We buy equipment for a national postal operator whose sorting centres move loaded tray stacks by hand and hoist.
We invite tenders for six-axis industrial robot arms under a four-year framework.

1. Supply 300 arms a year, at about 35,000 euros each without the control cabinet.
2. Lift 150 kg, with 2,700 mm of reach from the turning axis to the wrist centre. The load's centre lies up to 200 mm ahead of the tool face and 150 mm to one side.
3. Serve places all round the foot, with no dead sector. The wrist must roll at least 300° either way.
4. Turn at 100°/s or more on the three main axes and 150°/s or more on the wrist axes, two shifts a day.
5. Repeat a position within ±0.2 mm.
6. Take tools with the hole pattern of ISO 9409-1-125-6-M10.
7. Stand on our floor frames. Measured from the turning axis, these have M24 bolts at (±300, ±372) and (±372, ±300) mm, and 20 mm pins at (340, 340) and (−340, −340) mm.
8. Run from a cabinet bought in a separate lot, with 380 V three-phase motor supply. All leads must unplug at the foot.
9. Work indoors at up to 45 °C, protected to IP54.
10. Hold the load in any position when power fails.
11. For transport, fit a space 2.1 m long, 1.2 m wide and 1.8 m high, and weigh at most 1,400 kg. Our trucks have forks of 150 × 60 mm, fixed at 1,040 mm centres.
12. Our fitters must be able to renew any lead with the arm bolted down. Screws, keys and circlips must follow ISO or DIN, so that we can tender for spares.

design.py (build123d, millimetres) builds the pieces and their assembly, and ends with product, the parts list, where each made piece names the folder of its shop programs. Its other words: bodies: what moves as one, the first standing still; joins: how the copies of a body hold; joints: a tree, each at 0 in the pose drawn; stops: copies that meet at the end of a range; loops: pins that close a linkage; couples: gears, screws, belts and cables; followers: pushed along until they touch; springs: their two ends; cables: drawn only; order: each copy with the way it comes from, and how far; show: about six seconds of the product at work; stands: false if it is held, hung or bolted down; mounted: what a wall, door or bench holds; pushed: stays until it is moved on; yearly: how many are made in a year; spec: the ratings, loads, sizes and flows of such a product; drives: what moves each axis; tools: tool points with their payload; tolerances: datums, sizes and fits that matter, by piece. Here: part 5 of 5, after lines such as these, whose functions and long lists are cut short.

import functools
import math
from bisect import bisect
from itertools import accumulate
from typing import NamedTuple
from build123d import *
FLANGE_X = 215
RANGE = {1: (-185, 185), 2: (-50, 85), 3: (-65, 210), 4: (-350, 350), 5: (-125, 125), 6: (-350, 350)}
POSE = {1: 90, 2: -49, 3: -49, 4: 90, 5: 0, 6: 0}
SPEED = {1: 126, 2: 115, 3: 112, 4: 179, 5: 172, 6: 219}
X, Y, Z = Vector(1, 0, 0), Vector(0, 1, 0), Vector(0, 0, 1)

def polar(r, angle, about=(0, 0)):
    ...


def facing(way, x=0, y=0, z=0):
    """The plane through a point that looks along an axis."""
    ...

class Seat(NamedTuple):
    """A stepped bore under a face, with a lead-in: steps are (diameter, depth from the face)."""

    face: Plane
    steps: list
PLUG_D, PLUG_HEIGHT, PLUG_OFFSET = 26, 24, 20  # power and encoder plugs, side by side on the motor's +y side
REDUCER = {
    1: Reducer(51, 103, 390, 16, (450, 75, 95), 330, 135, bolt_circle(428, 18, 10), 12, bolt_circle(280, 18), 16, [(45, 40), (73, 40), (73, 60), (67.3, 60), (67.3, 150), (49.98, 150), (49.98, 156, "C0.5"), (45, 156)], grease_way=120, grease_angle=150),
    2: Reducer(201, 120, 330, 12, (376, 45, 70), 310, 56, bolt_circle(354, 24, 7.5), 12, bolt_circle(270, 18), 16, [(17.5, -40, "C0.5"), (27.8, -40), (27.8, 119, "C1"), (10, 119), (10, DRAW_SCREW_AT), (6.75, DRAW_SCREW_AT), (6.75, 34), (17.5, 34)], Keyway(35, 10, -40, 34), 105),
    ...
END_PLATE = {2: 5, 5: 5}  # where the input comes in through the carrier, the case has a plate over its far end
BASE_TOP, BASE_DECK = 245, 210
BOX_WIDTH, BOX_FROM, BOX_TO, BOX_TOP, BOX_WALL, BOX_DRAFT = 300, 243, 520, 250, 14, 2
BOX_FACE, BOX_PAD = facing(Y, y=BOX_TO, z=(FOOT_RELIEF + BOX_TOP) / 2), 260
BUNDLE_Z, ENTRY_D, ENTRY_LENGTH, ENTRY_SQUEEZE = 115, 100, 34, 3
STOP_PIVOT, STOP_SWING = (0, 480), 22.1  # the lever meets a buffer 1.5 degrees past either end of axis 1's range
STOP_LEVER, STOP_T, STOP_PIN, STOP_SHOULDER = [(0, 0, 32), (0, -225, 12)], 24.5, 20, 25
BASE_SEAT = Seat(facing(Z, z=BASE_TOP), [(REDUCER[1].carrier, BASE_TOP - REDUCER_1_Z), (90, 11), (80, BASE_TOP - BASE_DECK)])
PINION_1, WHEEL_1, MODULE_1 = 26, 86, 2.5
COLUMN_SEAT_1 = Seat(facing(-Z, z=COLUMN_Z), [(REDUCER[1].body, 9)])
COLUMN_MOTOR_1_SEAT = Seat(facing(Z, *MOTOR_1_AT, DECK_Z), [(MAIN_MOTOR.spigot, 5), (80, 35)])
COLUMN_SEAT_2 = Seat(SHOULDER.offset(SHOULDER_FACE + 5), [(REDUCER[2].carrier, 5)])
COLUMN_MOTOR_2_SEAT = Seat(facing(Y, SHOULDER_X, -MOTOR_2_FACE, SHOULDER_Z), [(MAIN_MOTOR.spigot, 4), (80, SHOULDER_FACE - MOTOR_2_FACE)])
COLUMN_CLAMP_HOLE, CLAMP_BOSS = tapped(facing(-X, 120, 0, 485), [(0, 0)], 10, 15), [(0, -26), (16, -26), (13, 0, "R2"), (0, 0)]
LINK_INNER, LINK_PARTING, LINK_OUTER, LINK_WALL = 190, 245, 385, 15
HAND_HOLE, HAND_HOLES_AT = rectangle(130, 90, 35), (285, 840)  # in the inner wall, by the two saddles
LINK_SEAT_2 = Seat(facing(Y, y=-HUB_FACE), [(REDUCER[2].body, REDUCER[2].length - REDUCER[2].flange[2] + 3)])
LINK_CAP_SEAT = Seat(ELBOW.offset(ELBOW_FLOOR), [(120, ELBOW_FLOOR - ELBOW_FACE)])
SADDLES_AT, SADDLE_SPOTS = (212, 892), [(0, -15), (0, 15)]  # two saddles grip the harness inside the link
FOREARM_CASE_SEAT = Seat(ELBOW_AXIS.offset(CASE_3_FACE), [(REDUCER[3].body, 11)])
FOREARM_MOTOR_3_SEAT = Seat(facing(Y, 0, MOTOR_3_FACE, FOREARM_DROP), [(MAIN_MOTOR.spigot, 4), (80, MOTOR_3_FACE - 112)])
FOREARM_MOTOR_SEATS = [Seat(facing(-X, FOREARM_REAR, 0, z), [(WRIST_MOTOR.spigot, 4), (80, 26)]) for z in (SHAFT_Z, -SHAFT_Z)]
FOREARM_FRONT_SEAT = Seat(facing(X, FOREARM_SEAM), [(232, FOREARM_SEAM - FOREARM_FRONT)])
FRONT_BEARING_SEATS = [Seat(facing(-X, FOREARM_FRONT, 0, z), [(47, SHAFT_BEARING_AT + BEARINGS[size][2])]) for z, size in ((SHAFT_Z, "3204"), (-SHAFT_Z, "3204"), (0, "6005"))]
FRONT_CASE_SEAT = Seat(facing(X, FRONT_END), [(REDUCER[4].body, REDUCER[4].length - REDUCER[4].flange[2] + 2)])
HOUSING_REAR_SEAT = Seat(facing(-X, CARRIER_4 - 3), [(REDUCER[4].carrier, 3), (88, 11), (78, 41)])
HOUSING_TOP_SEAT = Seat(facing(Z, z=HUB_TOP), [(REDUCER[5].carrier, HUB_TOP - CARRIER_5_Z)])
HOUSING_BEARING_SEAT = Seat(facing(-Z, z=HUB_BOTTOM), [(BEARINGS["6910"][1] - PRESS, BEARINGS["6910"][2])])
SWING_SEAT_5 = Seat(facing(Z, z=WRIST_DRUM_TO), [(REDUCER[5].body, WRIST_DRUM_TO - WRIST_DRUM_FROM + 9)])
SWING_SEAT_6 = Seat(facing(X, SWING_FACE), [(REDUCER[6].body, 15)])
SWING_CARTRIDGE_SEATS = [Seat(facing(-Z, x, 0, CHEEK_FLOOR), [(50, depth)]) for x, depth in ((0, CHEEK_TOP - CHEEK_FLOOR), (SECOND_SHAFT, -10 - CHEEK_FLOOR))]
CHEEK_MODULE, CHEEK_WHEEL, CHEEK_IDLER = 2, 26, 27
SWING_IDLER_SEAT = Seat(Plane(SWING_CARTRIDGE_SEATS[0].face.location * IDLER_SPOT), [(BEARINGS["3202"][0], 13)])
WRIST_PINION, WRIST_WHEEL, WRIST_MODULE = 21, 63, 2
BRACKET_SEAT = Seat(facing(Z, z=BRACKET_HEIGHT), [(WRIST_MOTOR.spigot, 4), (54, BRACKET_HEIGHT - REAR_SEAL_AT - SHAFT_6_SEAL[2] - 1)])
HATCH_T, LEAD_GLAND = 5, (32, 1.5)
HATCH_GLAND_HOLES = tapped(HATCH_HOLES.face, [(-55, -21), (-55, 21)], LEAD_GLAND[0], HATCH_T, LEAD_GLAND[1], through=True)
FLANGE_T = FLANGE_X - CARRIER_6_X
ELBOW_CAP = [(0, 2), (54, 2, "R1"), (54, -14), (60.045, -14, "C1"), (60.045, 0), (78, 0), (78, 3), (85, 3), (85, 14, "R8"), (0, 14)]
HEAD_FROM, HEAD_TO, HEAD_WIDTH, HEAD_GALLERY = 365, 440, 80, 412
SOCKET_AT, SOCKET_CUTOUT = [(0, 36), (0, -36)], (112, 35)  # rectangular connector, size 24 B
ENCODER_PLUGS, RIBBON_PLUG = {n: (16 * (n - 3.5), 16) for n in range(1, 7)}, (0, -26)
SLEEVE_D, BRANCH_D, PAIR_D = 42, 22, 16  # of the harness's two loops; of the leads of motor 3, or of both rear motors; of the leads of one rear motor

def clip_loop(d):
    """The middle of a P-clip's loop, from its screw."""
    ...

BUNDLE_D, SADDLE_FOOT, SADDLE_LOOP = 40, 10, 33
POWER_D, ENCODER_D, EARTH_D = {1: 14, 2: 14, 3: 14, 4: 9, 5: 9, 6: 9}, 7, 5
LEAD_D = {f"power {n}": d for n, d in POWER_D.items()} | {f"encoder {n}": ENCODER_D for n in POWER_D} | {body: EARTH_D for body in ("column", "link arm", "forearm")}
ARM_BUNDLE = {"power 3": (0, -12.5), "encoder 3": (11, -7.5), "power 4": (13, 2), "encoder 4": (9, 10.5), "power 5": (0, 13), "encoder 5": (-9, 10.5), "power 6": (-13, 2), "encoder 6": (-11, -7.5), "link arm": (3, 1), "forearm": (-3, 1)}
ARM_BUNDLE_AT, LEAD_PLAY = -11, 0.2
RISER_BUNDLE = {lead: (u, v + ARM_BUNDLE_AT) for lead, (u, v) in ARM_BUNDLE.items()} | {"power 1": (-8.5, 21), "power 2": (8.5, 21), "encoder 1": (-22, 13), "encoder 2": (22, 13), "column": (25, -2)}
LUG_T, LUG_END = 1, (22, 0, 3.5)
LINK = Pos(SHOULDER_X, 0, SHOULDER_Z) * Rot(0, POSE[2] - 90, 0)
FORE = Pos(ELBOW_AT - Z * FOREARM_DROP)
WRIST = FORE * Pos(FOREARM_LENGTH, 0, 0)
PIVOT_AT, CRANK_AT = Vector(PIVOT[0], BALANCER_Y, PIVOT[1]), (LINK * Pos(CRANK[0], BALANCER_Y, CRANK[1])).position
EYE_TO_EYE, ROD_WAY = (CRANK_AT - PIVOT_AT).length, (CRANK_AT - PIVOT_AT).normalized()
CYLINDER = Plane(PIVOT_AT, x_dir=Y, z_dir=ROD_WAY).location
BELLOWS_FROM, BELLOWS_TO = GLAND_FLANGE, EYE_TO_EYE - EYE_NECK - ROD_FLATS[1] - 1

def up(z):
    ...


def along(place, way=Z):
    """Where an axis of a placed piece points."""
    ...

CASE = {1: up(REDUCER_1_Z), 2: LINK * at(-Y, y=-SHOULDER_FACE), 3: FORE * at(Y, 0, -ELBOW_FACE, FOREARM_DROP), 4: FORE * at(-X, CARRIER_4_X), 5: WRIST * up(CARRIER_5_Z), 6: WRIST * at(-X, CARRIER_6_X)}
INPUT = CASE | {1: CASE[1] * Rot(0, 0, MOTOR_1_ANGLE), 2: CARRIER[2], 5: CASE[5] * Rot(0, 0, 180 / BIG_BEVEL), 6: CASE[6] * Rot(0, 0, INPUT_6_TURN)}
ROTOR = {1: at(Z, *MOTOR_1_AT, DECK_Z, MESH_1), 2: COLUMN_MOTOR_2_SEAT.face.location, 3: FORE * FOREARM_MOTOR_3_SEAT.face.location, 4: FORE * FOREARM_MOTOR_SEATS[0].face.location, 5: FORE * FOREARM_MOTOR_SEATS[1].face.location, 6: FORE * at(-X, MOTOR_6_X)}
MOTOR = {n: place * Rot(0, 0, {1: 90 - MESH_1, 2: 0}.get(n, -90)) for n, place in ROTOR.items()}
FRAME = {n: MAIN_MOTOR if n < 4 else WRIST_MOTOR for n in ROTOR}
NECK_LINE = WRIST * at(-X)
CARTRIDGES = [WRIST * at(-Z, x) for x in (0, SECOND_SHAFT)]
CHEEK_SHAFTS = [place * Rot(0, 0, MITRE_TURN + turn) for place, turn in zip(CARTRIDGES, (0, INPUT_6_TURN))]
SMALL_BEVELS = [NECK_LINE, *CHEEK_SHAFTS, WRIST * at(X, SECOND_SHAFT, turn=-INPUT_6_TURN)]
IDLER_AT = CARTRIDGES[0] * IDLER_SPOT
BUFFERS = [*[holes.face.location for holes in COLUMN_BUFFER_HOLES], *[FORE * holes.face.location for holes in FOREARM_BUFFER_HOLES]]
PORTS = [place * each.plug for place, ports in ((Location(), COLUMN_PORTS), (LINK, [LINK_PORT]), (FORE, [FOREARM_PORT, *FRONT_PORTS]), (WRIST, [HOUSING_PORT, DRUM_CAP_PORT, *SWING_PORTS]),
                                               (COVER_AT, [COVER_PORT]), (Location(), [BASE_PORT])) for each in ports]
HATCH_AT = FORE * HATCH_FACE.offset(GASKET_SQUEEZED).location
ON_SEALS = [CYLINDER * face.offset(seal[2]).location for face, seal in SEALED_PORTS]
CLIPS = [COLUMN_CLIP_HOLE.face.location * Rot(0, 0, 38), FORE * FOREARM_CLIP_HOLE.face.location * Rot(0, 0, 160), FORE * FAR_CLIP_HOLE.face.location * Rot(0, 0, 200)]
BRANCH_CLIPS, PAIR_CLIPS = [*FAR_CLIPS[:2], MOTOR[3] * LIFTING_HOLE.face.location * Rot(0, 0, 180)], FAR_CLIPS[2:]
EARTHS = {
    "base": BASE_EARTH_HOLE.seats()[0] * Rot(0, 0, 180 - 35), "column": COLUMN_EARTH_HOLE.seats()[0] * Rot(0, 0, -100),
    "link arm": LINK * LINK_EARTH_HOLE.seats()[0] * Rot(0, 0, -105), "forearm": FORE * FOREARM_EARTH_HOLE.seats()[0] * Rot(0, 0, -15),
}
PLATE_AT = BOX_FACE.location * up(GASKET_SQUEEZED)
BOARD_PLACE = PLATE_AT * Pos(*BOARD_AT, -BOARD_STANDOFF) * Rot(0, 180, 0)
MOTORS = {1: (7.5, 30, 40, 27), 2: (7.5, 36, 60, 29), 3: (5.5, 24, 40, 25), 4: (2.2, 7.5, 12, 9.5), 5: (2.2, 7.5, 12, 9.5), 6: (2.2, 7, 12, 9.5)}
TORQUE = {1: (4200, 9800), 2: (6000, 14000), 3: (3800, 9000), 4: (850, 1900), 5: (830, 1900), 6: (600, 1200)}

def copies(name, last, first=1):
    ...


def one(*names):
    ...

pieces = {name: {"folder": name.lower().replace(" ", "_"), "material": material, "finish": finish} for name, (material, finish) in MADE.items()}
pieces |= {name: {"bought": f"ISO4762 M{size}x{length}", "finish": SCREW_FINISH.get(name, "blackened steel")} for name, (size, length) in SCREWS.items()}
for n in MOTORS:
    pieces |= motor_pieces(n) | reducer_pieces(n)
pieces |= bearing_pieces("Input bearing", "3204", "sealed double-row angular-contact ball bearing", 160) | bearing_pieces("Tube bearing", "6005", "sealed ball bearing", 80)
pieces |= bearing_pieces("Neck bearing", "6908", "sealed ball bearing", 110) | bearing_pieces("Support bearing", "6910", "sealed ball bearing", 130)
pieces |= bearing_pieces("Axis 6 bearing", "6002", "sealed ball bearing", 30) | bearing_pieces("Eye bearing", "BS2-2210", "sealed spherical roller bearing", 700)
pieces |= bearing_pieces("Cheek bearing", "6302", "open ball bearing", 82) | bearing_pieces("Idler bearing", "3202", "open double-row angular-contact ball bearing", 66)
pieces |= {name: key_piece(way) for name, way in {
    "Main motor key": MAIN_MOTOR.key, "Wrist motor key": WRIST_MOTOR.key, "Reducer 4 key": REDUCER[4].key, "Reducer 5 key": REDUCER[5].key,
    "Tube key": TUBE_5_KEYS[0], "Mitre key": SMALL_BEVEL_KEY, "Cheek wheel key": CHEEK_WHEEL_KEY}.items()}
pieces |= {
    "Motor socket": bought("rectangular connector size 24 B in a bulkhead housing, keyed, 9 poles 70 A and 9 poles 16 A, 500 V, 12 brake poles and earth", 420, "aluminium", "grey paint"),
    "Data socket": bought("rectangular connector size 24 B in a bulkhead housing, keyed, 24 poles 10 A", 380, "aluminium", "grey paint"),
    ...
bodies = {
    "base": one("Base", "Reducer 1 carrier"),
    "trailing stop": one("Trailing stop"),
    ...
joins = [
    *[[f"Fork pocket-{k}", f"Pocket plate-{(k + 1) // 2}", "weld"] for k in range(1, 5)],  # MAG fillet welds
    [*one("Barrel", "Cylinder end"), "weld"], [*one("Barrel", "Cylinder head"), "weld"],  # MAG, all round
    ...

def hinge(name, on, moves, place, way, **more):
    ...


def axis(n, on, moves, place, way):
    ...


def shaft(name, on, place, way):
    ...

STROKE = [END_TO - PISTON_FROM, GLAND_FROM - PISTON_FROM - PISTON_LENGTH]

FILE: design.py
joints = [
    axis(1, "base", "column", CASE[1] * up(50), Z),
    axis(2, "column", "link arm", CASE[2] * up(60), Y),
    axis(3, "link arm", "forearm", CASE[3] * up(50), -Y),
    axis(4, "forearm", "wrist housing", CASE[4] * up(60), X),
    axis(5, "wrist housing", "swing frame", WRIST, Z),
    axis(6, "swing frame", "flange", CASE[6] * up(30), X),
    hinge("trailing stop", "base", "trailing stop", Pos(*STOP_PIVOT, BOX_TOP + STOP_T / 2), Z, range=[-STOP_SWING, STOP_SWING]),
    hinge("balancer swing", "column", "cylinder", CYLINDER, Y),
    {"name": "balancer stroke", "type": "slide", "on": "cylinder", "moves": "rod", "at": tuple((CYLINDER * up(HEAD_TO)).position), "axis": tuple(ROD_WAY), "range": STROKE},
    shaft("input 1", "column", CASE[1] * up(50), Z), shaft("motor 1", "column", ROTOR[1], Z), shaft("motor 2", "column", ROTOR[2], Y), shaft("motor 3", "forearm", ROTOR[3], Y),
    shaft("input 4", "forearm", CASE[4] * up(60), X), shaft("motor 4", "forearm", ROTOR[4], X),
    shaft("input 5", "wrist housing", CASE[5] * up(45), Z), shaft("tube 5", "wrist housing", NECK_LINE * up(48), -X), shaft("motor 5", "forearm", ROTOR[5], -X),
    shaft("input 6", "swing frame", CASE[6] * up(30), X), shaft("cheek shaft 2", "swing frame", CARTRIDGES[1] * up(58), -Z), shaft("cheek shaft 1", "swing frame", CARTRIDGES[0] * up(58), -Z), shaft("motor 6", "wrist housing", NECK_LINE * up(38), -X),
    shaft("idler 6", "swing frame", IDLER_AT * up(100), -Z),
]


def through_reducer(n, follows):
    """Discs, cranks and pins lie inside the bought unit; the ratio is that of its input to the part that turns."""
    output = "case" if n in END_PLATE else "carrier"
    return {"follows": follows, "drive": f"axis {n}", "ratio": REDUCER[n].ratio, "between": one(f"Reducer {n} input", f"Reducer {n} {output}"), "unit": True}


couples = [
    through_reducer(1, "input 1"),
    {"follows": "motor 1", "drive": "input 1", "ratio": -WHEEL_1 / PINION_1, "between": one("Axis 1 pinion", "Axis 1 wheel")},
    through_reducer(2, "motor 2"),
    through_reducer(3, "motor 3"),
    through_reducer(4, "input 4"),
    {"follows": "motor 4", "drive": "input 4", "ratio": -WRIST_WHEEL / WRIST_PINION, "between": one("Axis 4 pinion shaft", "Axis 4 wheel")},
    through_reducer(5, "input 5"),
    {"follows": "tube 5", "drive": "input 5", "ratio": -1, "between": ["Big mitre gear-1", "Big mitre gear-2"]},
    {"follows": "motor 5", "drive": "tube 5", "ratio": -WRIST_WHEEL / WRIST_PINION, "between": one("Axis 5 input shaft", "Axis 5 wheel")},
    through_reducer(6, "input 6"),
    {"follows": "cheek shaft 2", "drive": "input 6", "ratio": -1, "between": ["Small mitre gear-3", "Small mitre gear-4"]},
    {"follows": "idler 6", "drive": "cheek shaft 2", "ratio": -CHEEK_WHEEL / CHEEK_IDLER, "between": ["Idler gear-1", "Cheek wheel-2"]},
    {"follows": "cheek shaft 1", "drive": "idler 6", "ratio": -CHEEK_IDLER / CHEEK_WHEEL, "between": one("Cheek wheel", "Idler gear")},
    {"follows": "motor 6", "drive": "cheek shaft 1", "ratio": -1, "between": ["Small mitre gear-1", "Small mitre gear-2"]},
]
COUPLED = {5: {"with": "axis 4"}, 6: {"with": "axis 4"}}  # motor 6 turns with axis 5 as well
drives = [{"joint": f"axis {n}", "by": one(f"Motor {n} case", f"Motor {n} rotor"), "rated": rated, "peak": peak, "speed": SPEED[n], "brake": True, **COUPLED.get(n, {})} for n, (rated, peak) in TORQUE.items()]


# ---------------------------------------------------------------- harness, hidden but for its two loops

WORLD = Location()


def leg(body, place, *points, heading=None):
    """Points that a body carries; without a heading, the way runs smoothly through them."""
    return [(body, (place * Pos(point)).position, heading) for point in points]


def headings(way):
    spots = [spot for _, spot, _ in way]
    runs = [(b - a).normalized() for a, b in zip(spots, spots[1:])]
    return [heading or (a + b).normalized() for (_, _, heading), a, b in zip(way, [runs[0], *runs], [*runs, runs[-1]])]


def cable(d, finish, way):
    return {"d": d, "finish": finish, "through": [[body, tuple(spot), tuple(heading)] for (body, spot, _), heading in zip(way, headings(way))]}


def beside(way, u, v, twist=0):
    """The way of one lead in a bundle, which is twisted evenly by an angle from end to end."""
    side, lead = X, []
    for k, ((body, spot, _), heading) in enumerate(zip(way, headings(way))):
        side = (side - heading * side.dot(heading)).normalized()
        across, over = polar(math.hypot(u, v), math.degrees(math.atan2(v, u)) + twist * k / (len(way) - 1))
        lead.append((body, spot + side * across + heading.cross(side) * over, heading))
    return lead


def clipped(body, clip, d=SLEEVE_D, sense=1, aside=0):
    """Squarely through a clip's loop."""
    return leg(body, clip * Pos(aside, 0), clip_loop(d), heading=-Plane(clip).y_dir * sense)


# From the entry seal the leads lie loose in one wide loop on the tray, and rise through the guide tube to the column clamp. They are torsion cables for 180 degrees a metre,
# laid untwisted with axis 1 at zero: its 185 degrees to either side are spread over 1.55 m, 120 degrees a metre, and the loop gives the length that the outer leads ask
ENTRY_Y, RISER_TOP = BOX_FROM + ENTRY_LENGTH + 3, COLUMN_CLAMP_HOLE.face.origin.Z + 11
ENTRY = leg("base", WORLD, (0, ENTRY_Y, BUNDLE_Z), (0, BOX_FROM - 5, BUNDLE_Z), heading=-Y)
BELL_LOOP = (ENTRY[1:] + leg("base", WORLD, (-50, 125, 88), (-150, 35, 52), (-195, -75, 44), (-115, -180, 44), (40, -210, 44), (165, -150, 48), (200, -45, 62), (120, 25, 100))
             + leg("base", WORLD, (0, 0, BASE_DECK + 5), heading=Z))
RISER = leg("column", WORLD, (0, 0, RISER_TOP - 24), (0, 0, RISER_TOP), heading=Z)
LOOP_TWIST = POSE[1] * 5 / 6  # the loop's share, as drawn
# In the box each lead takes one turn, in a plane of its own that leans at this angle; it pays out 200 mm or more when the plate is drawn off
SERVICE_LEAN = {"power 1": 150, "power 2": 30, "power 3": 208, "power 4": 0, "power 5": -35, "power 6": 178, "encoder 1": 45, "encoder 2": 15, "encoder 3": 70, "encoder 4": 110, "encoder 5": 135, "encoder 6": 165,
                "base": 235, "column": -15, "link arm": -60, "forearm": -90}
SHOULDER_LOOP = (leg("column", WORLD, (8, -42, 556), (32, -118, 568), (72, -212, 512)) + clipped("column", CLIPS[0]) + leg("column", WORLD, (198, -274, 364), (266, -315, 346), (340, -325, 388), (376, -325, 485))
                 + leg("link arm", LINK, (-45, -320, 55), (78, -312, 12)))
SADDLE_Y = LINK_WALL - LINK_OUTER + SADDLE_LOOP
THROUGH_LINK = leg("link arm", LINK, *[(x + run, SADDLE_Y, 0) for x in SADDLES_AT for run in (-25, 0, 25)])
ELBOW_LOOP = (leg("link arm", LINK, (1005, -307, 0), (1053, -318, 12), (1071, -358, 46))
              + leg("forearm", FORE, (28, -402, -78), (62, -414, -126), (135, -414, -126), (195, -414, -98), (242, -412, -50), (270, -392, 4), (272, -310, 30), (272, -205, 50))
              + clipped("forearm", CLIPS[1]) + leg("forearm", FORE, (318, -82, 184), (323, -15, 180)))
TO_ELBOW = leg("column", WORLD, (0, ARM_BUNDLE_AT, RISER_TOP), heading=Z) + SHOULDER_LOOP + THROUGH_LINK
TRUNK = TO_ELBOW + ELBOW_LOOP + leg("forearm", FORE, (320, 78, 184)) + clipped("forearm", CLIPS[2])


def under_motor_3(aside):
    return leg("forearm", FORE, (265, 152, 35)) + clipped("forearm", BRANCH_CLIPS[0], BRANCH_D, -1, aside) + clipped("forearm", BRANCH_CLIPS[1], BRANCH_D, -1, aside)


# From the trunk to each motor, and the way in which its two leads lie side by side
BRANCH = {
    1: (leg("column", WORLD, (-32, 18, 560), (-105, 20, 600), (-143, 92, 640)), Z),
    2: (leg("column", WORLD, (30, 20, 555), (78, 52, 584), (122, 108, 574), (200, 130, 550), (300, 135, 556)), Z),
    3: (leg("forearm", FORE, (258, 160, 55), (165, 198, 18)) + clipped("forearm", BRANCH_CLIPS[2], BRANCH_D, -1), Z),
    4: (under_motor_3(-4.5) + leg("forearm", FORE, (-95, 148, -68)) + clipped("forearm", PAIR_CLIPS[0], PAIR_D, -1) + leg("forearm", FORE, (-215, 105, 72)), Y),
    5: (under_motor_3(4.5) + clipped("forearm", PAIR_CLIPS[1], PAIR_D, -1), Y),
    6: (leg("forearm", FORE, (292, 170, 62), (330, 222, 32)), Z),
}
GLAND_RUNS = [leg("forearm", HATCH_AT, (x - 22, y - 14, 88)) + leg("forearm", HATCH_AT, (x, y, HATCH_T + 30), (x, y, -6), heading=-Y) for x, y in HATCH_GLAND_HOLES.spots]


def service_loop(lead, start, end):
    """Between the last point of one way and the first of another."""
    d = LEAD_D.get(lead, EARTH_D)
    r, place = 2 * d + 22, Pos((start[-1][1] + end[0][1]) / 2) * Rot(0, -SERVICE_LEAN[lead], 0)
    turn = [point for angle in range(0, 361, 45) for point in leg("base", place, (*polar(r, 180 + angle, (r, 0)), d * (angle - 180) / 330), heading=along(place, Vector(*polar(1, angle - 90))))]
    return start + turn + end


def bundled(lead, way=None):
    """Through the seal, the bell and the column clamp, and on along a way up the arm."""
    spot = RISER_BUNDLE[lead]
    return beside(ENTRY, *spot) + beside(BELL_LOOP, *spot, LOOP_TWIST)[1:] + beside(RISER, *spot) + (beside(way, *ARM_BUNDLE[lead])[1:] if way else [])


def motor_lead(n, encoder):
    """From the motor socket, or from the encoder board, to the angled plug on the motor."""
    m, side, body, lead = FRAME[n], 1 if encoder else -1, "column" if n < 3 else "forearm", f"{'encoder' if encoder else 'power'} {n}"
    x = {1: -26, 2: 26, 3: 0, 4: 44, 5: 13, 6: -44}[n]
    start = leg("base", BOARD_PLACE, (*ENCODER_PLUGS[n], 8), (*ENCODER_PLUGS[n], 20), heading=-Y) if encoder else leg("base", PLATE_AT, (x, SOCKET_AT[0][1], -16), (x, SOCKET_AT[0][1], -30), heading=-Y)
    backs, way_in = ([PLUG_D / 2], X) if n == 6 else ([-80, -PLUG_D / 2], None)
    plug = leg(body, MOTOR[n], *[(side * PLUG_OFFSET, m.side / 2 + PLUG_HEIGHT / 2, m.plugs + back) for back in backs], heading=way_in)
    way, across = BRANCH[n]
    branch = [(body, spot + across * (POWER_D[n] if encoder else -ENCODER_D) / 2, heading) for _, spot, heading in way] + (GLAND_RUNS[encoder] if n == 6 else [])
    return cable(LEAD_D[lead], "black rubber", service_loop(lead, start, bundled(lead, TRUNK if n > 2 else None)) + branch + plug)


def earth_lead(k, body, way):
    """From the motor socket's earth contact to the lug on a casting."""
    x, y, z = LUG_END
    start = leg("base", PLATE_AT, *[(16 * k - 24, SOCKET_AT[0][1] - 12, depth) for depth in (-16, -30)], heading=-Y)
    return cable(EARTH_D, "#8a9a2a plastic", service_loop(body, start, way) + leg(body, EARTHS[body], (x + 22, y, z + 8), LUG_END))


# The cabinet holds the supply, the six drives and the stop circuit; the robot's cables end at the two sockets.
# Rail 380 V, three phases, from the cabinet's drives: motors 1 to 3 take 26 A rated and 60 A at peak (84 N m at 1.4 N m/A), from 64 A drives by 70 A poles and 4 x 6 mm2;
# motors 4 to 6 take 6 A and 13 A, from 16 A drives by 16 A poles and 4 x 1.5 mm2. Each has one power lead from the motor socket.
# Rail 24 V, 6 A, from the cabinet's brake outputs: one pair in each power lead to that motor's brake, which closes when the rail drops.
# Rail 5 V, 1.2 A, from the cabinet's encoder inputs: by the data socket and the encoder board, one lead to each motor's encoder.
# The winding's thermistor is wired to the encoder inside the motor; the encoder sends the temperature on its data pair, and the drive trips at 140 C.
# Rail 3.6 V, 0.12 mA, from the board's cell of 2.6 Ah: keeps the encoders' turn counts for two years while the cabinet is off.
# The stop button on the cabinet opens its contactors, which cut the drives and the brakes' rail. Its breaker and the drives guard the 380 V rail, the board's fuse the 5 V rail.
# Base, column, link arm and forearm each have an earth lead and a screw of their own; each motor has an earth core in its power lead.
cables = [
    *[motor_lead(n, encoder) for n in MOTORS for encoder in (False, True)],
    earth_lead(0, "base", leg("base", WORLD, (-62, 354, 118), (-116, 326, 126))),
    earth_lead(3, "column", bundled("column") + leg("column", WORLD, (32, -12, 590), (48, -70, 660), (85, -140, 720))),
    earth_lead(2, "link arm", bundled("link arm", TO_ELBOW) + leg("link arm", LINK, (965, -300, -8), (1005, -283, -22), (1035, -281, -22))),
    earth_lead(1, "forearm", bundled("forearm", TRUNK) + leg("forearm", FORE, (265, 148, 75), (200, 152, 66))),
    cable(1, "grey plastic", leg("base", BOARD_PLACE, *[(RIBBON_PLUG[0], y, z) for y, z in ((0, -24), (-8, -14), (-34, -12), (-42, 2), (-38, 20), (-29, 22), (RIBBON_PLUG[1], 11))])),
    *[cable(SLEEVE_D, "#a9aebb fabric", loop) for loop in (SHOULDER_LOOP, ELBOW_LOOP)],
]


def put(what, way=None, travel=0, **more):
    """One step of the assembly: the copies come from that side."""
    step = {"put": [what] if isinstance(what, str) else what, **more}
    return step | {"from": tuple(way), "travel": travel} if way else step


def group(name, *steps):
    return {"group": name, "steps": list(steps)}


def unit(name, *parts):
    return one(*[f"{name} {part}" for part in parts])


def reducer(n):
    return put(unit(f"Reducer {n}", "case", "carrier", "input"))


def motor(n):
    return put(unit(f"Motor {n}", "case", "rotor"))


def bearing(name, k=1):
    return [f"{name} outer ring-{k}", f"{name} inner ring-{k}"]


def cartridge_steps(k):
    key_side = along(CHEEK_SHAFTS[k - 1], X)
    return [
        group(f"cheek shaft {k}", put(f"Cheek shaft-{k}"), put(f"Small mitre shim-{k + 1}", Z, 40), put(f"Mitre key-{k + 1}", key_side, 20), put(f"Small mitre gear-{k + 1}", Z, 40)),
        group(f"cartridge {k}", put(f"Bearing cartridge-{k}"), put(f"Cartridge seal-{k}", Z, 40), put(bearing("Cheek bearing", 2 * k - 1), Z, 20), put(f"Bearing spacer-{k}", -Z, 45), put(bearing("Cheek bearing", 2 * k), -Z, 20),
              put(f"@cheek shaft {k}", Z, 90), put(f"Cheek wheel key-{k}", key_side, 50)),
    ]


def screwed_in(name, places, first, last):
    return [put(f"{name}-{k}", along(places[k - 1]), 20) for k in range(first, last + 1)]


def eye_steps(k, *more):
    return group(f"eye {k}", put(f"Eye-{k}"), put(bearing("Eye bearing", k), Y, 50), *more)


def earth_steps(k, way, travel):
    return put(f"Earth lug-{k}", way, travel), put(f"Earth screw-{k}", way, travel)


BOX_OUT, ROD_UP = BOX_FACE.z_dir, along(CYLINDER, Y)
order = [
    # axis 1
    group("reducer 1", reducer(1), put("Axis 1 wheel-1", Z, 20), put(copies("Wheel screw", 6), Z, 50)),
    group("turntable", put("Column-1"), put("@reducer 1", -Z, 100), put("Toothed ring-1", -Z, 110), put(copies("Ring screw", 18), -Z, 90)),
    group("motor 1", motor(1), put("Main motor key-1", along(ROTOR[1], X), 30), put("Axis 1 pinion-1", -Z, 85), put("Pinion washer-1", -Z, 10), put("Pinion screw, thread lock-1", -Z, 35)),
    group("connector plate", put("Connector plate-1"), put(one("Motor socket", "Data socket"), BOX_OUT, 40), put(copies("Socket screw", 8), BOX_OUT, 40), put(copies("Standoff", 4), -BOX_OUT, 30),
          put("Encoder board-1", -BOX_OUT, 20), put(copies("Board screw", 4), -BOX_OUT, 20)),
    *[group(f"fork pocket {k}", put(f"Pocket plate-{k}"), put(copies("Fork pocket", 2 * k, 2 * k - 1), Z, 20)) for k in (1, 2)],
    # link arm, forearm and their motors
    group("link arm", put("Link arm-1"), put(unit("Reducer 2", "case", "carrier"), Y, 100), put(copies("Case 2 screw", 24), Y, 100), put("Grease plug-2", -Y, 150),
          *[put(f"Harness saddle-{k}", path=[(0, 2, 0), tuple(along(LINK, X) * (hole - x)), (0, 200, 0)]) for k, (x, hole) in enumerate(zip(SADDLES_AT, HAND_HOLES_AT), 1)],
          put(copies("Saddle screw, thread lock", 4), -Y, 30), *earth_steps(3, -Y, 130)),
    group("motor 2", motor(2), put("Main motor key-2", X, 30), put("Reducer 2 input-1", -Y, 85), put("Draw screw, thread lock-1", -Y, 120)),
    group("forearm", put("Forearm-1"), put("Axis 3 input seal-1", -Y, 30), put(unit("Reducer 3", "case", "carrier", "input"), -Y, 110), put(copies("Case 3 screw", 18), -Y, 110),
          *screwed_in("Buffer", BUFFERS, 3, 4), *earth_steps(4, Y, 30)),
    group("motor 3", motor(3), put("Main motor key-3", X, 30), put("Axis 3 input shaft-1", -Y, 50), put("Axis 3 set screw, thread lock-1", -X, 15)),
    *[group(f"connecting shaft {k}", put(f"Connecting shaft-{k}"), put(f"Spline bush-{k}", X, 30)) for k in (1, 2)],
    *[group(f"motor {k + 3}", motor(k + 3), put(f"Wrist motor key-{k}", Y, 20), put(f"@connecting shaft {k}", X, 45), put(f"Connecting shaft set screw, thread lock-{k}", -Y, 15)) for k in (1, 2)],
    group("hatch", put("Hatch cover-1"), put(copies("Cable gland", 2), Y, 20)),
    # wrist
    group("reducer 4", reducer(4), put("Reducer 4 key-1", Y, 20), put("Axis 4 wheel-1", -X, 35), put("Wheel circlip-1", -X, 15)),
    group("reducer 5", reducer(5), put("Big mitre shim-1", -Z, 30), put("Reducer 5 key-1", path=[tuple(along(INPUT[5], X) * 3.5), (0, 0, -30)]), put("Big mitre gear-2", -Z, 30)),
    group("reducer 6", reducer(6), put("Small mitre shim-4", -X, 30), put("Mitre key-4", along(SMALL_BEVELS[3], X), 20), put("Small mitre gear-4", -X, 30)),
    *cartridge_steps(1), *cartridge_steps(2), group("idler", put("Idler gear-1"), put(bearing("Idler bearing"), -Z, 25)),
    group("tube 5", put("Axis 5 tube-1"), put("Tube key-1", Y, 20)),
    group("shaft 6", put("Axis 6 shaft-1"), put("Mitre key-1", Y, 20), put("Small mitre gear-1", X, 30), put("Small mitre shim-1", -X, 470)),
    group("neck", put("Neck sleeve-1"), put("Neck shim-1", X, 20), put(bearing("Neck bearing"), X, 20), put("Big mitre gear-1", X, 35), put("@tube 5", -X, 210), put(bearing("Axis 6 bearing"), X, 30), put("@shaft 6", X, 500)),
    group("front section", put("Front section-1"), put(copies("Wrist input seal", 2), -X, 40), put(bearing("Input bearing", 1), -X, 35), put(bearing("Input bearing", 2), -X, 35), put(bearing("Tube bearing"), -X, 30), put(copies("Bore circlip", 2), -X, 15),
          put(one("Axis 4 pinion shaft", "Axis 5 input shaft"), X, 250), put(copies("Shaft circlip", 2), -X, 95), put("Wrist dowel-1", -X, 15)),
    group("motor 6 bracket", put("Motor 6 bracket-1"), put(bearing("Axis 6 bearing", 2), -X, 95), put("Axis 6 shaft seal-1", -X, 85), put("Bracket seal-1", X, 10)),
    group("wrist", put("Wrist housing-1"), put("Support seal-1", -Z, 50), put(bearing("Support bearing"), -Z, 50), put("@neck", -X, 240), put("@reducer 4", -X, 290),
          put(copies("Carrier 4 screw", 9, 4), path=[(40, 0, 0), (0, -150, 0)]), put(copies("Carrier 4 screw", 3) + copies("Carrier 4 screw", 12, 10), path=[(40, 0, 0), (0, 150, 0)]),
          put("Tube key-2", Y, 80), put("Axis 5 wheel-1", -X, 100), put("@front section", -X, 230), put(copies("Case 4 screw", 8), X, 420),
          put("@motor 6 bracket", -X, 70), put(copies("Bracket screw, thread lock", 4), -X, 120), put("Bellows coupling-1", -X, 75), put(unit("Motor 6", "case", "rotor"), -X, 50), put(copies("Motor 6 screw", 4), -X, 280)),
    # counterbalance
    eye_steps(1), eye_steps(2, put("Eye stud-1", -ROD_WAY, 30)),
    group("piston rod", put("Piston-1"), put("Socket seal-1", ROD_WAY, 20), put("Piston rod-1", ROD_WAY, 20), put("Piston screw, thread lock-1", -ROD_WAY, 70), put("Piston guide band-1", -ROD_WAY, 40), put("Piston seal-1", -ROD_WAY, 30)),
    group("gland", put("Gland-1"), put("Gland seal-1", -ROD_WAY, 20), put("Rod guide band-1", -ROD_WAY, 35), put("Rod seal-1", -ROD_WAY, 20), put("Rod wiper-1", ROD_WAY, 15)),
    group("counterbalance", put("Barrel-1"), put("Cylinder end-1", -ROD_WAY, 20), put("Cylinder head-1", ROD_WAY, 50), put("@eye 1", -ROD_WAY, 30), put("Eye screw, thread lock-1", ROD_WAY, 410), put("@piston rod", ROD_WAY, 300), put("@gland", ROD_WAY, 175),
          put(copies("Gland screw", 4), ROD_WAY, 160), put("Rod bellows-1", ROD_WAY, 140), put("@eye 2", ROD_WAY, 30), put("Eye spacer-3", -Y, 10), put("Eye spacer-4", Y, 10),
          *screwed_in("Accumulator seal", ON_SEALS, 1, 2), *screwed_in("Port seal", ON_SEALS[2:], 1, 2), *screwed_in("Accumulator", ON_SEALS, 1, 2), put(unit("Gauge", "case", "dial"), -Y, 20),
          put(one("Breather", "Filling coupling"), ROD_UP, 20), put("Burst plug-1", -ROD_UP, 20)),
    # on the stand
    put("Base-1"), *earth_steps(1, Y, 260), put("Entry seal-1", Y, 290), put("Earth socket-1", BOX_OUT, 20), put("Cable guide tube-1", Z, 50), put("Collar seal-1", Z, 240), put("@turntable", Z, 240), put(copies("Carrier 1 screw", 18), -Z, 80), put("Harness tray-1", -Z, 20), put(copies("Tray screw, thread lock", 6), -Z, 20),
    put("Guide tube seal-1", Z, 30), put("Grease plug-1", Z, 30), put("Column clamp-1", path=[(-15, 0, 0), (0, 0, 400)]),
    put("Box gasket-1", BOX_OUT, 20), put("@connector plate", BOX_OUT, 60), put(copies("Plate screw, thread lock", 6), BOX_OUT, 40),
    put(copies("Stop post", 2), Z, 40), put(copies("Axis 1 buffer", 2), Z, 30), put("Trailing stop-1", Z, 40), put("Stop pivot-1", Z, 60),
    put(["@fork pocket 1", "@fork pocket 2"], Z, 60), put(copies("Pocket screw", 4), Z, 60),
    put("@motor 1", Z, 110), put(copies("Main motor screw", 4), Z, 360), *earth_steps(2, -Y, 20),
    *screwed_in("Buffer", BUFFERS, 1, 2), *screwed_in("Taper plug", PORTS, 1, 2), *screwed_in("Taper plug", PORTS, 12, 12),
    put("@link arm", -Y, 250), put(copies("Carrier 2 screw", 18), Y, 230), put("@motor 2", Y, 330), put(copies("Main motor screw", 8, 5), Y, 360),
    put("@forearm", Y, 100), put(copies("Carrier 3 screw", 36), -Y, 170), put("Elbow cap-1", -Y, 140),
    put("@motor 3", Y, 290), put(copies("Main motor screw", 12, 9), Y, 360),
    put(copies("Wrist stud", 10), X, 40), put("@wrist", X, 400), put(copies("Wrist nut", 10), X, 600), put(["@motor 4", "@motor 5"], -X, 940), put(copies("Wrist motor screw", 8), -X, 300),
    put("Hatch gasket-1", Y, 20), put("@hatch", Y, 20), put(copies("Hatch screw, thread lock", 6), Y, 30),
    put("Swing frame-1", X, 200), put("@reducer 5", Z, 100), put(copies("Carrier 5 screw", 5), path=[(0, 0, -45), (0, -120, 0)]), put(copies("Carrier 5 screw", 10, 6), path=[(0, 0, -45), (0, 120, 0)]),
    put("Drum cap-1", Z, 30), put(copies("Cap screw", 24), Z, 70),
    put(["@cartridge 1", "@cartridge 2"], -Z, 110), put(copies("Cartridge screw, thread lock", 8), -Z, 55), put("Idler pin-1", -Z, 50), put(copies("Cheek wheel", 2), -Z, 35), put("@idler", -Z, 30),
    put(copies("Cheek washer", 3), -Z, 15), put(copies("Cheek screw, thread lock", 3), -Z, 25), put("Cheek gasket-1", -Z, 20), put("Cheek cover-1", -Z, 20), put(copies("Cover screw, thread lock", 14), -Z, 35),
    put("@reducer 6", X, 50), put(copies("Case 6 screw", 10), X, 65), put("Tool flange-1", X, 15), put(copies("Flange screw", 12), X, 40), *screwed_in("Taper plug", PORTS, 3, 11),
    # the counterbalance slides onto the rear pin, and its other eye swings up into the link
    put("Rear pin-1", -Y, 130), put("Eye spacer-2", -Y, 50), put("@counterbalance", -Y, 250, turn={"at": tuple(PIVOT_AT), "axis": tuple(Y), "angle": 13}), put("Eye spacer-1", -Y, 10), put("Rear keeper-1", -Y, 20), put(copies("Keeper washer", 2), -Y, 10), put(copies("Rear keeper screw, thread lock", 2), -Y, 30),
    put("Crank pin-1", -Y, 150), put("Crank keeper-1", -Y, 20), put(copies("Crank keeper screw, thread lock", 3), -Y, 35),
    put(copies("Harness clip", 2), -Y, 60), put(["Harness clip-3", *copies("Branch clip", 2), *copies("Lead clip", 2)], Y, 60), put("Branch clip-3", X, 60),
    *screwed_in("Clip screw, thread lock", CLIPS + BRANCH_CLIPS + PAIR_CLIPS, 1, 8),
]


def fits(*seats, **limits):
    """The mouths of these seats are held closer than the rest of the piece."""
    return [{"at": tuple(seat.face.offset(-2).origin), "d": seat.steps[0][0], "ra": 1.6, **limits} for seat in seats]


def held(*features):
    return {"general": "ISO 2768-mK", "features": list(features)}


# The seats that set a gear pair's centre distance, or carry one shaft between them, are held to position; those of the column and the forearm are milled
IN_LINE, MILLED_IN_LINE = {"size": "H7", "position": 0.05}, {"size": "H7", "position": 0.1}

tolerances = {
    "Base": held(*fits(BASE_SEAT, size="H8")),
    "Column": held(*fits(COLUMN_SEAT_1, COLUMN_MOTOR_1_SEAT, COLUMN_SEAT_2, COLUMN_MOTOR_2_SEAT, **MILLED_IN_LINE)),
    "Link arm": held(*fits(LINK_SEAT_2, LINK_CAP_SEAT, size="H8")),
    "Forearm": held(*fits(FOREARM_CASE_SEAT, size="H7", position=0.12), *fits(FOREARM_MOTOR_3_SEAT, *FOREARM_MOTOR_SEATS, FOREARM_FRONT_SEAT, **MILLED_IN_LINE)),
    "Front section": held(*fits(*FRONT_BEARING_SEATS, FRONT_CASE_SEAT, **IN_LINE)),
    "Motor 6 bracket": held(*fits(BRACKET_SEAT, **IN_LINE)),
    "Wrist housing": held(*fits(HOUSING_REAR_SEAT, HOUSING_TOP_SEAT, HOUSING_BEARING_SEAT, **IN_LINE)),
    "Swing frame": held(*fits(SWING_SEAT_5, SWING_SEAT_6, *SWING_CARTRIDGE_SEATS, SWING_IDLER_SEAT, **IN_LINE)),
    "Tool flange": held(*fits(Seat(facing(Z, z=FLANGE_T), [(80, 8)]), size="H7")),
    "Elbow cap": held(*fits(Seat(facing(Z), [(2 * ELBOW_CAP[4][0], 14)]), size="js7")),
}

product = {
    "name": "Six-axis industrial robot arm, 150 kg, 2700 mm",
    "yearly": 300,
    "pieces": pieces,
    "bodies": bodies,
    "joins": joins,
    "joints": joints,
    "loops": [{"between": ["rod", "link arm"], "at": tuple(CRANK_AT), "axis": tuple(Y)}],
    "stops": [{"joint": "trailing stop", "at": side * STOP_SWING, "between": ["Trailing stop-1", f"Axis 1 buffer-{k}"]} for k, side in ((1, -1), (2, 1))],
    "followers": [{"joint": "trailing stop", "between": one("Trailing stop", "Toothed ring"), "pushed": True}],
    "springs": [{"copy": "Rod bellows-1", "from": ["cylinder", tuple((CYLINDER * up(BELLOWS_FROM)).position)], "to": ["rod", tuple((CYLINDER * up(BELLOWS_TO)).position)]}],  # the bellows only stretches with the rod; the spring that lifts is the accumulators' gas
    "couples": couples,
    "drives": drives,
    "tools": [{"on": "Tool flange-1", "at": tuple((WRIST * Pos(FLANGE_X, 0, 0)).position), "payload_kg": 150}],
    "tolerances": tolerances,
    "cables": cables,
    "order": order,
    "stands": False,
    "mounted": ["Base-1"],
    "show": [
        {"move": {"axis 2": 55, "axis 3": 50, "axis 4": -90}, "seconds": 1.2},
        {"move": {"axis 1": -50, "axis 2": 95, "axis 3": 65, "axis 5": -60}, "seconds": 1.2},
        {"move": {"axis 2": 60, "axis 3": 60, "axis 5": -90}, "seconds": 0.8},
        {"move": {"axis 1": 45, "axis 6": 180}, "seconds": 1.2},
        {"move": {"axis 2": 90, "axis 3": 100, "axis 4": 60, "axis 5": 45}, "seconds": 1.2},
        {"move": {f"axis {n}": 0 for n in RANGE}, "seconds": 1.4},
    ],
    "spec": {
        "grams": 1235000, "volts": 380, "ip": 54, "ambient": 45,
        "loads": [{"in": "Barrel-1", "bar": 280}, {"on": "Rear pin-1", "newtons": 41500, "way": tuple(ROD_WAY), "at": tuple(PIVOT_AT)}],
    },
}
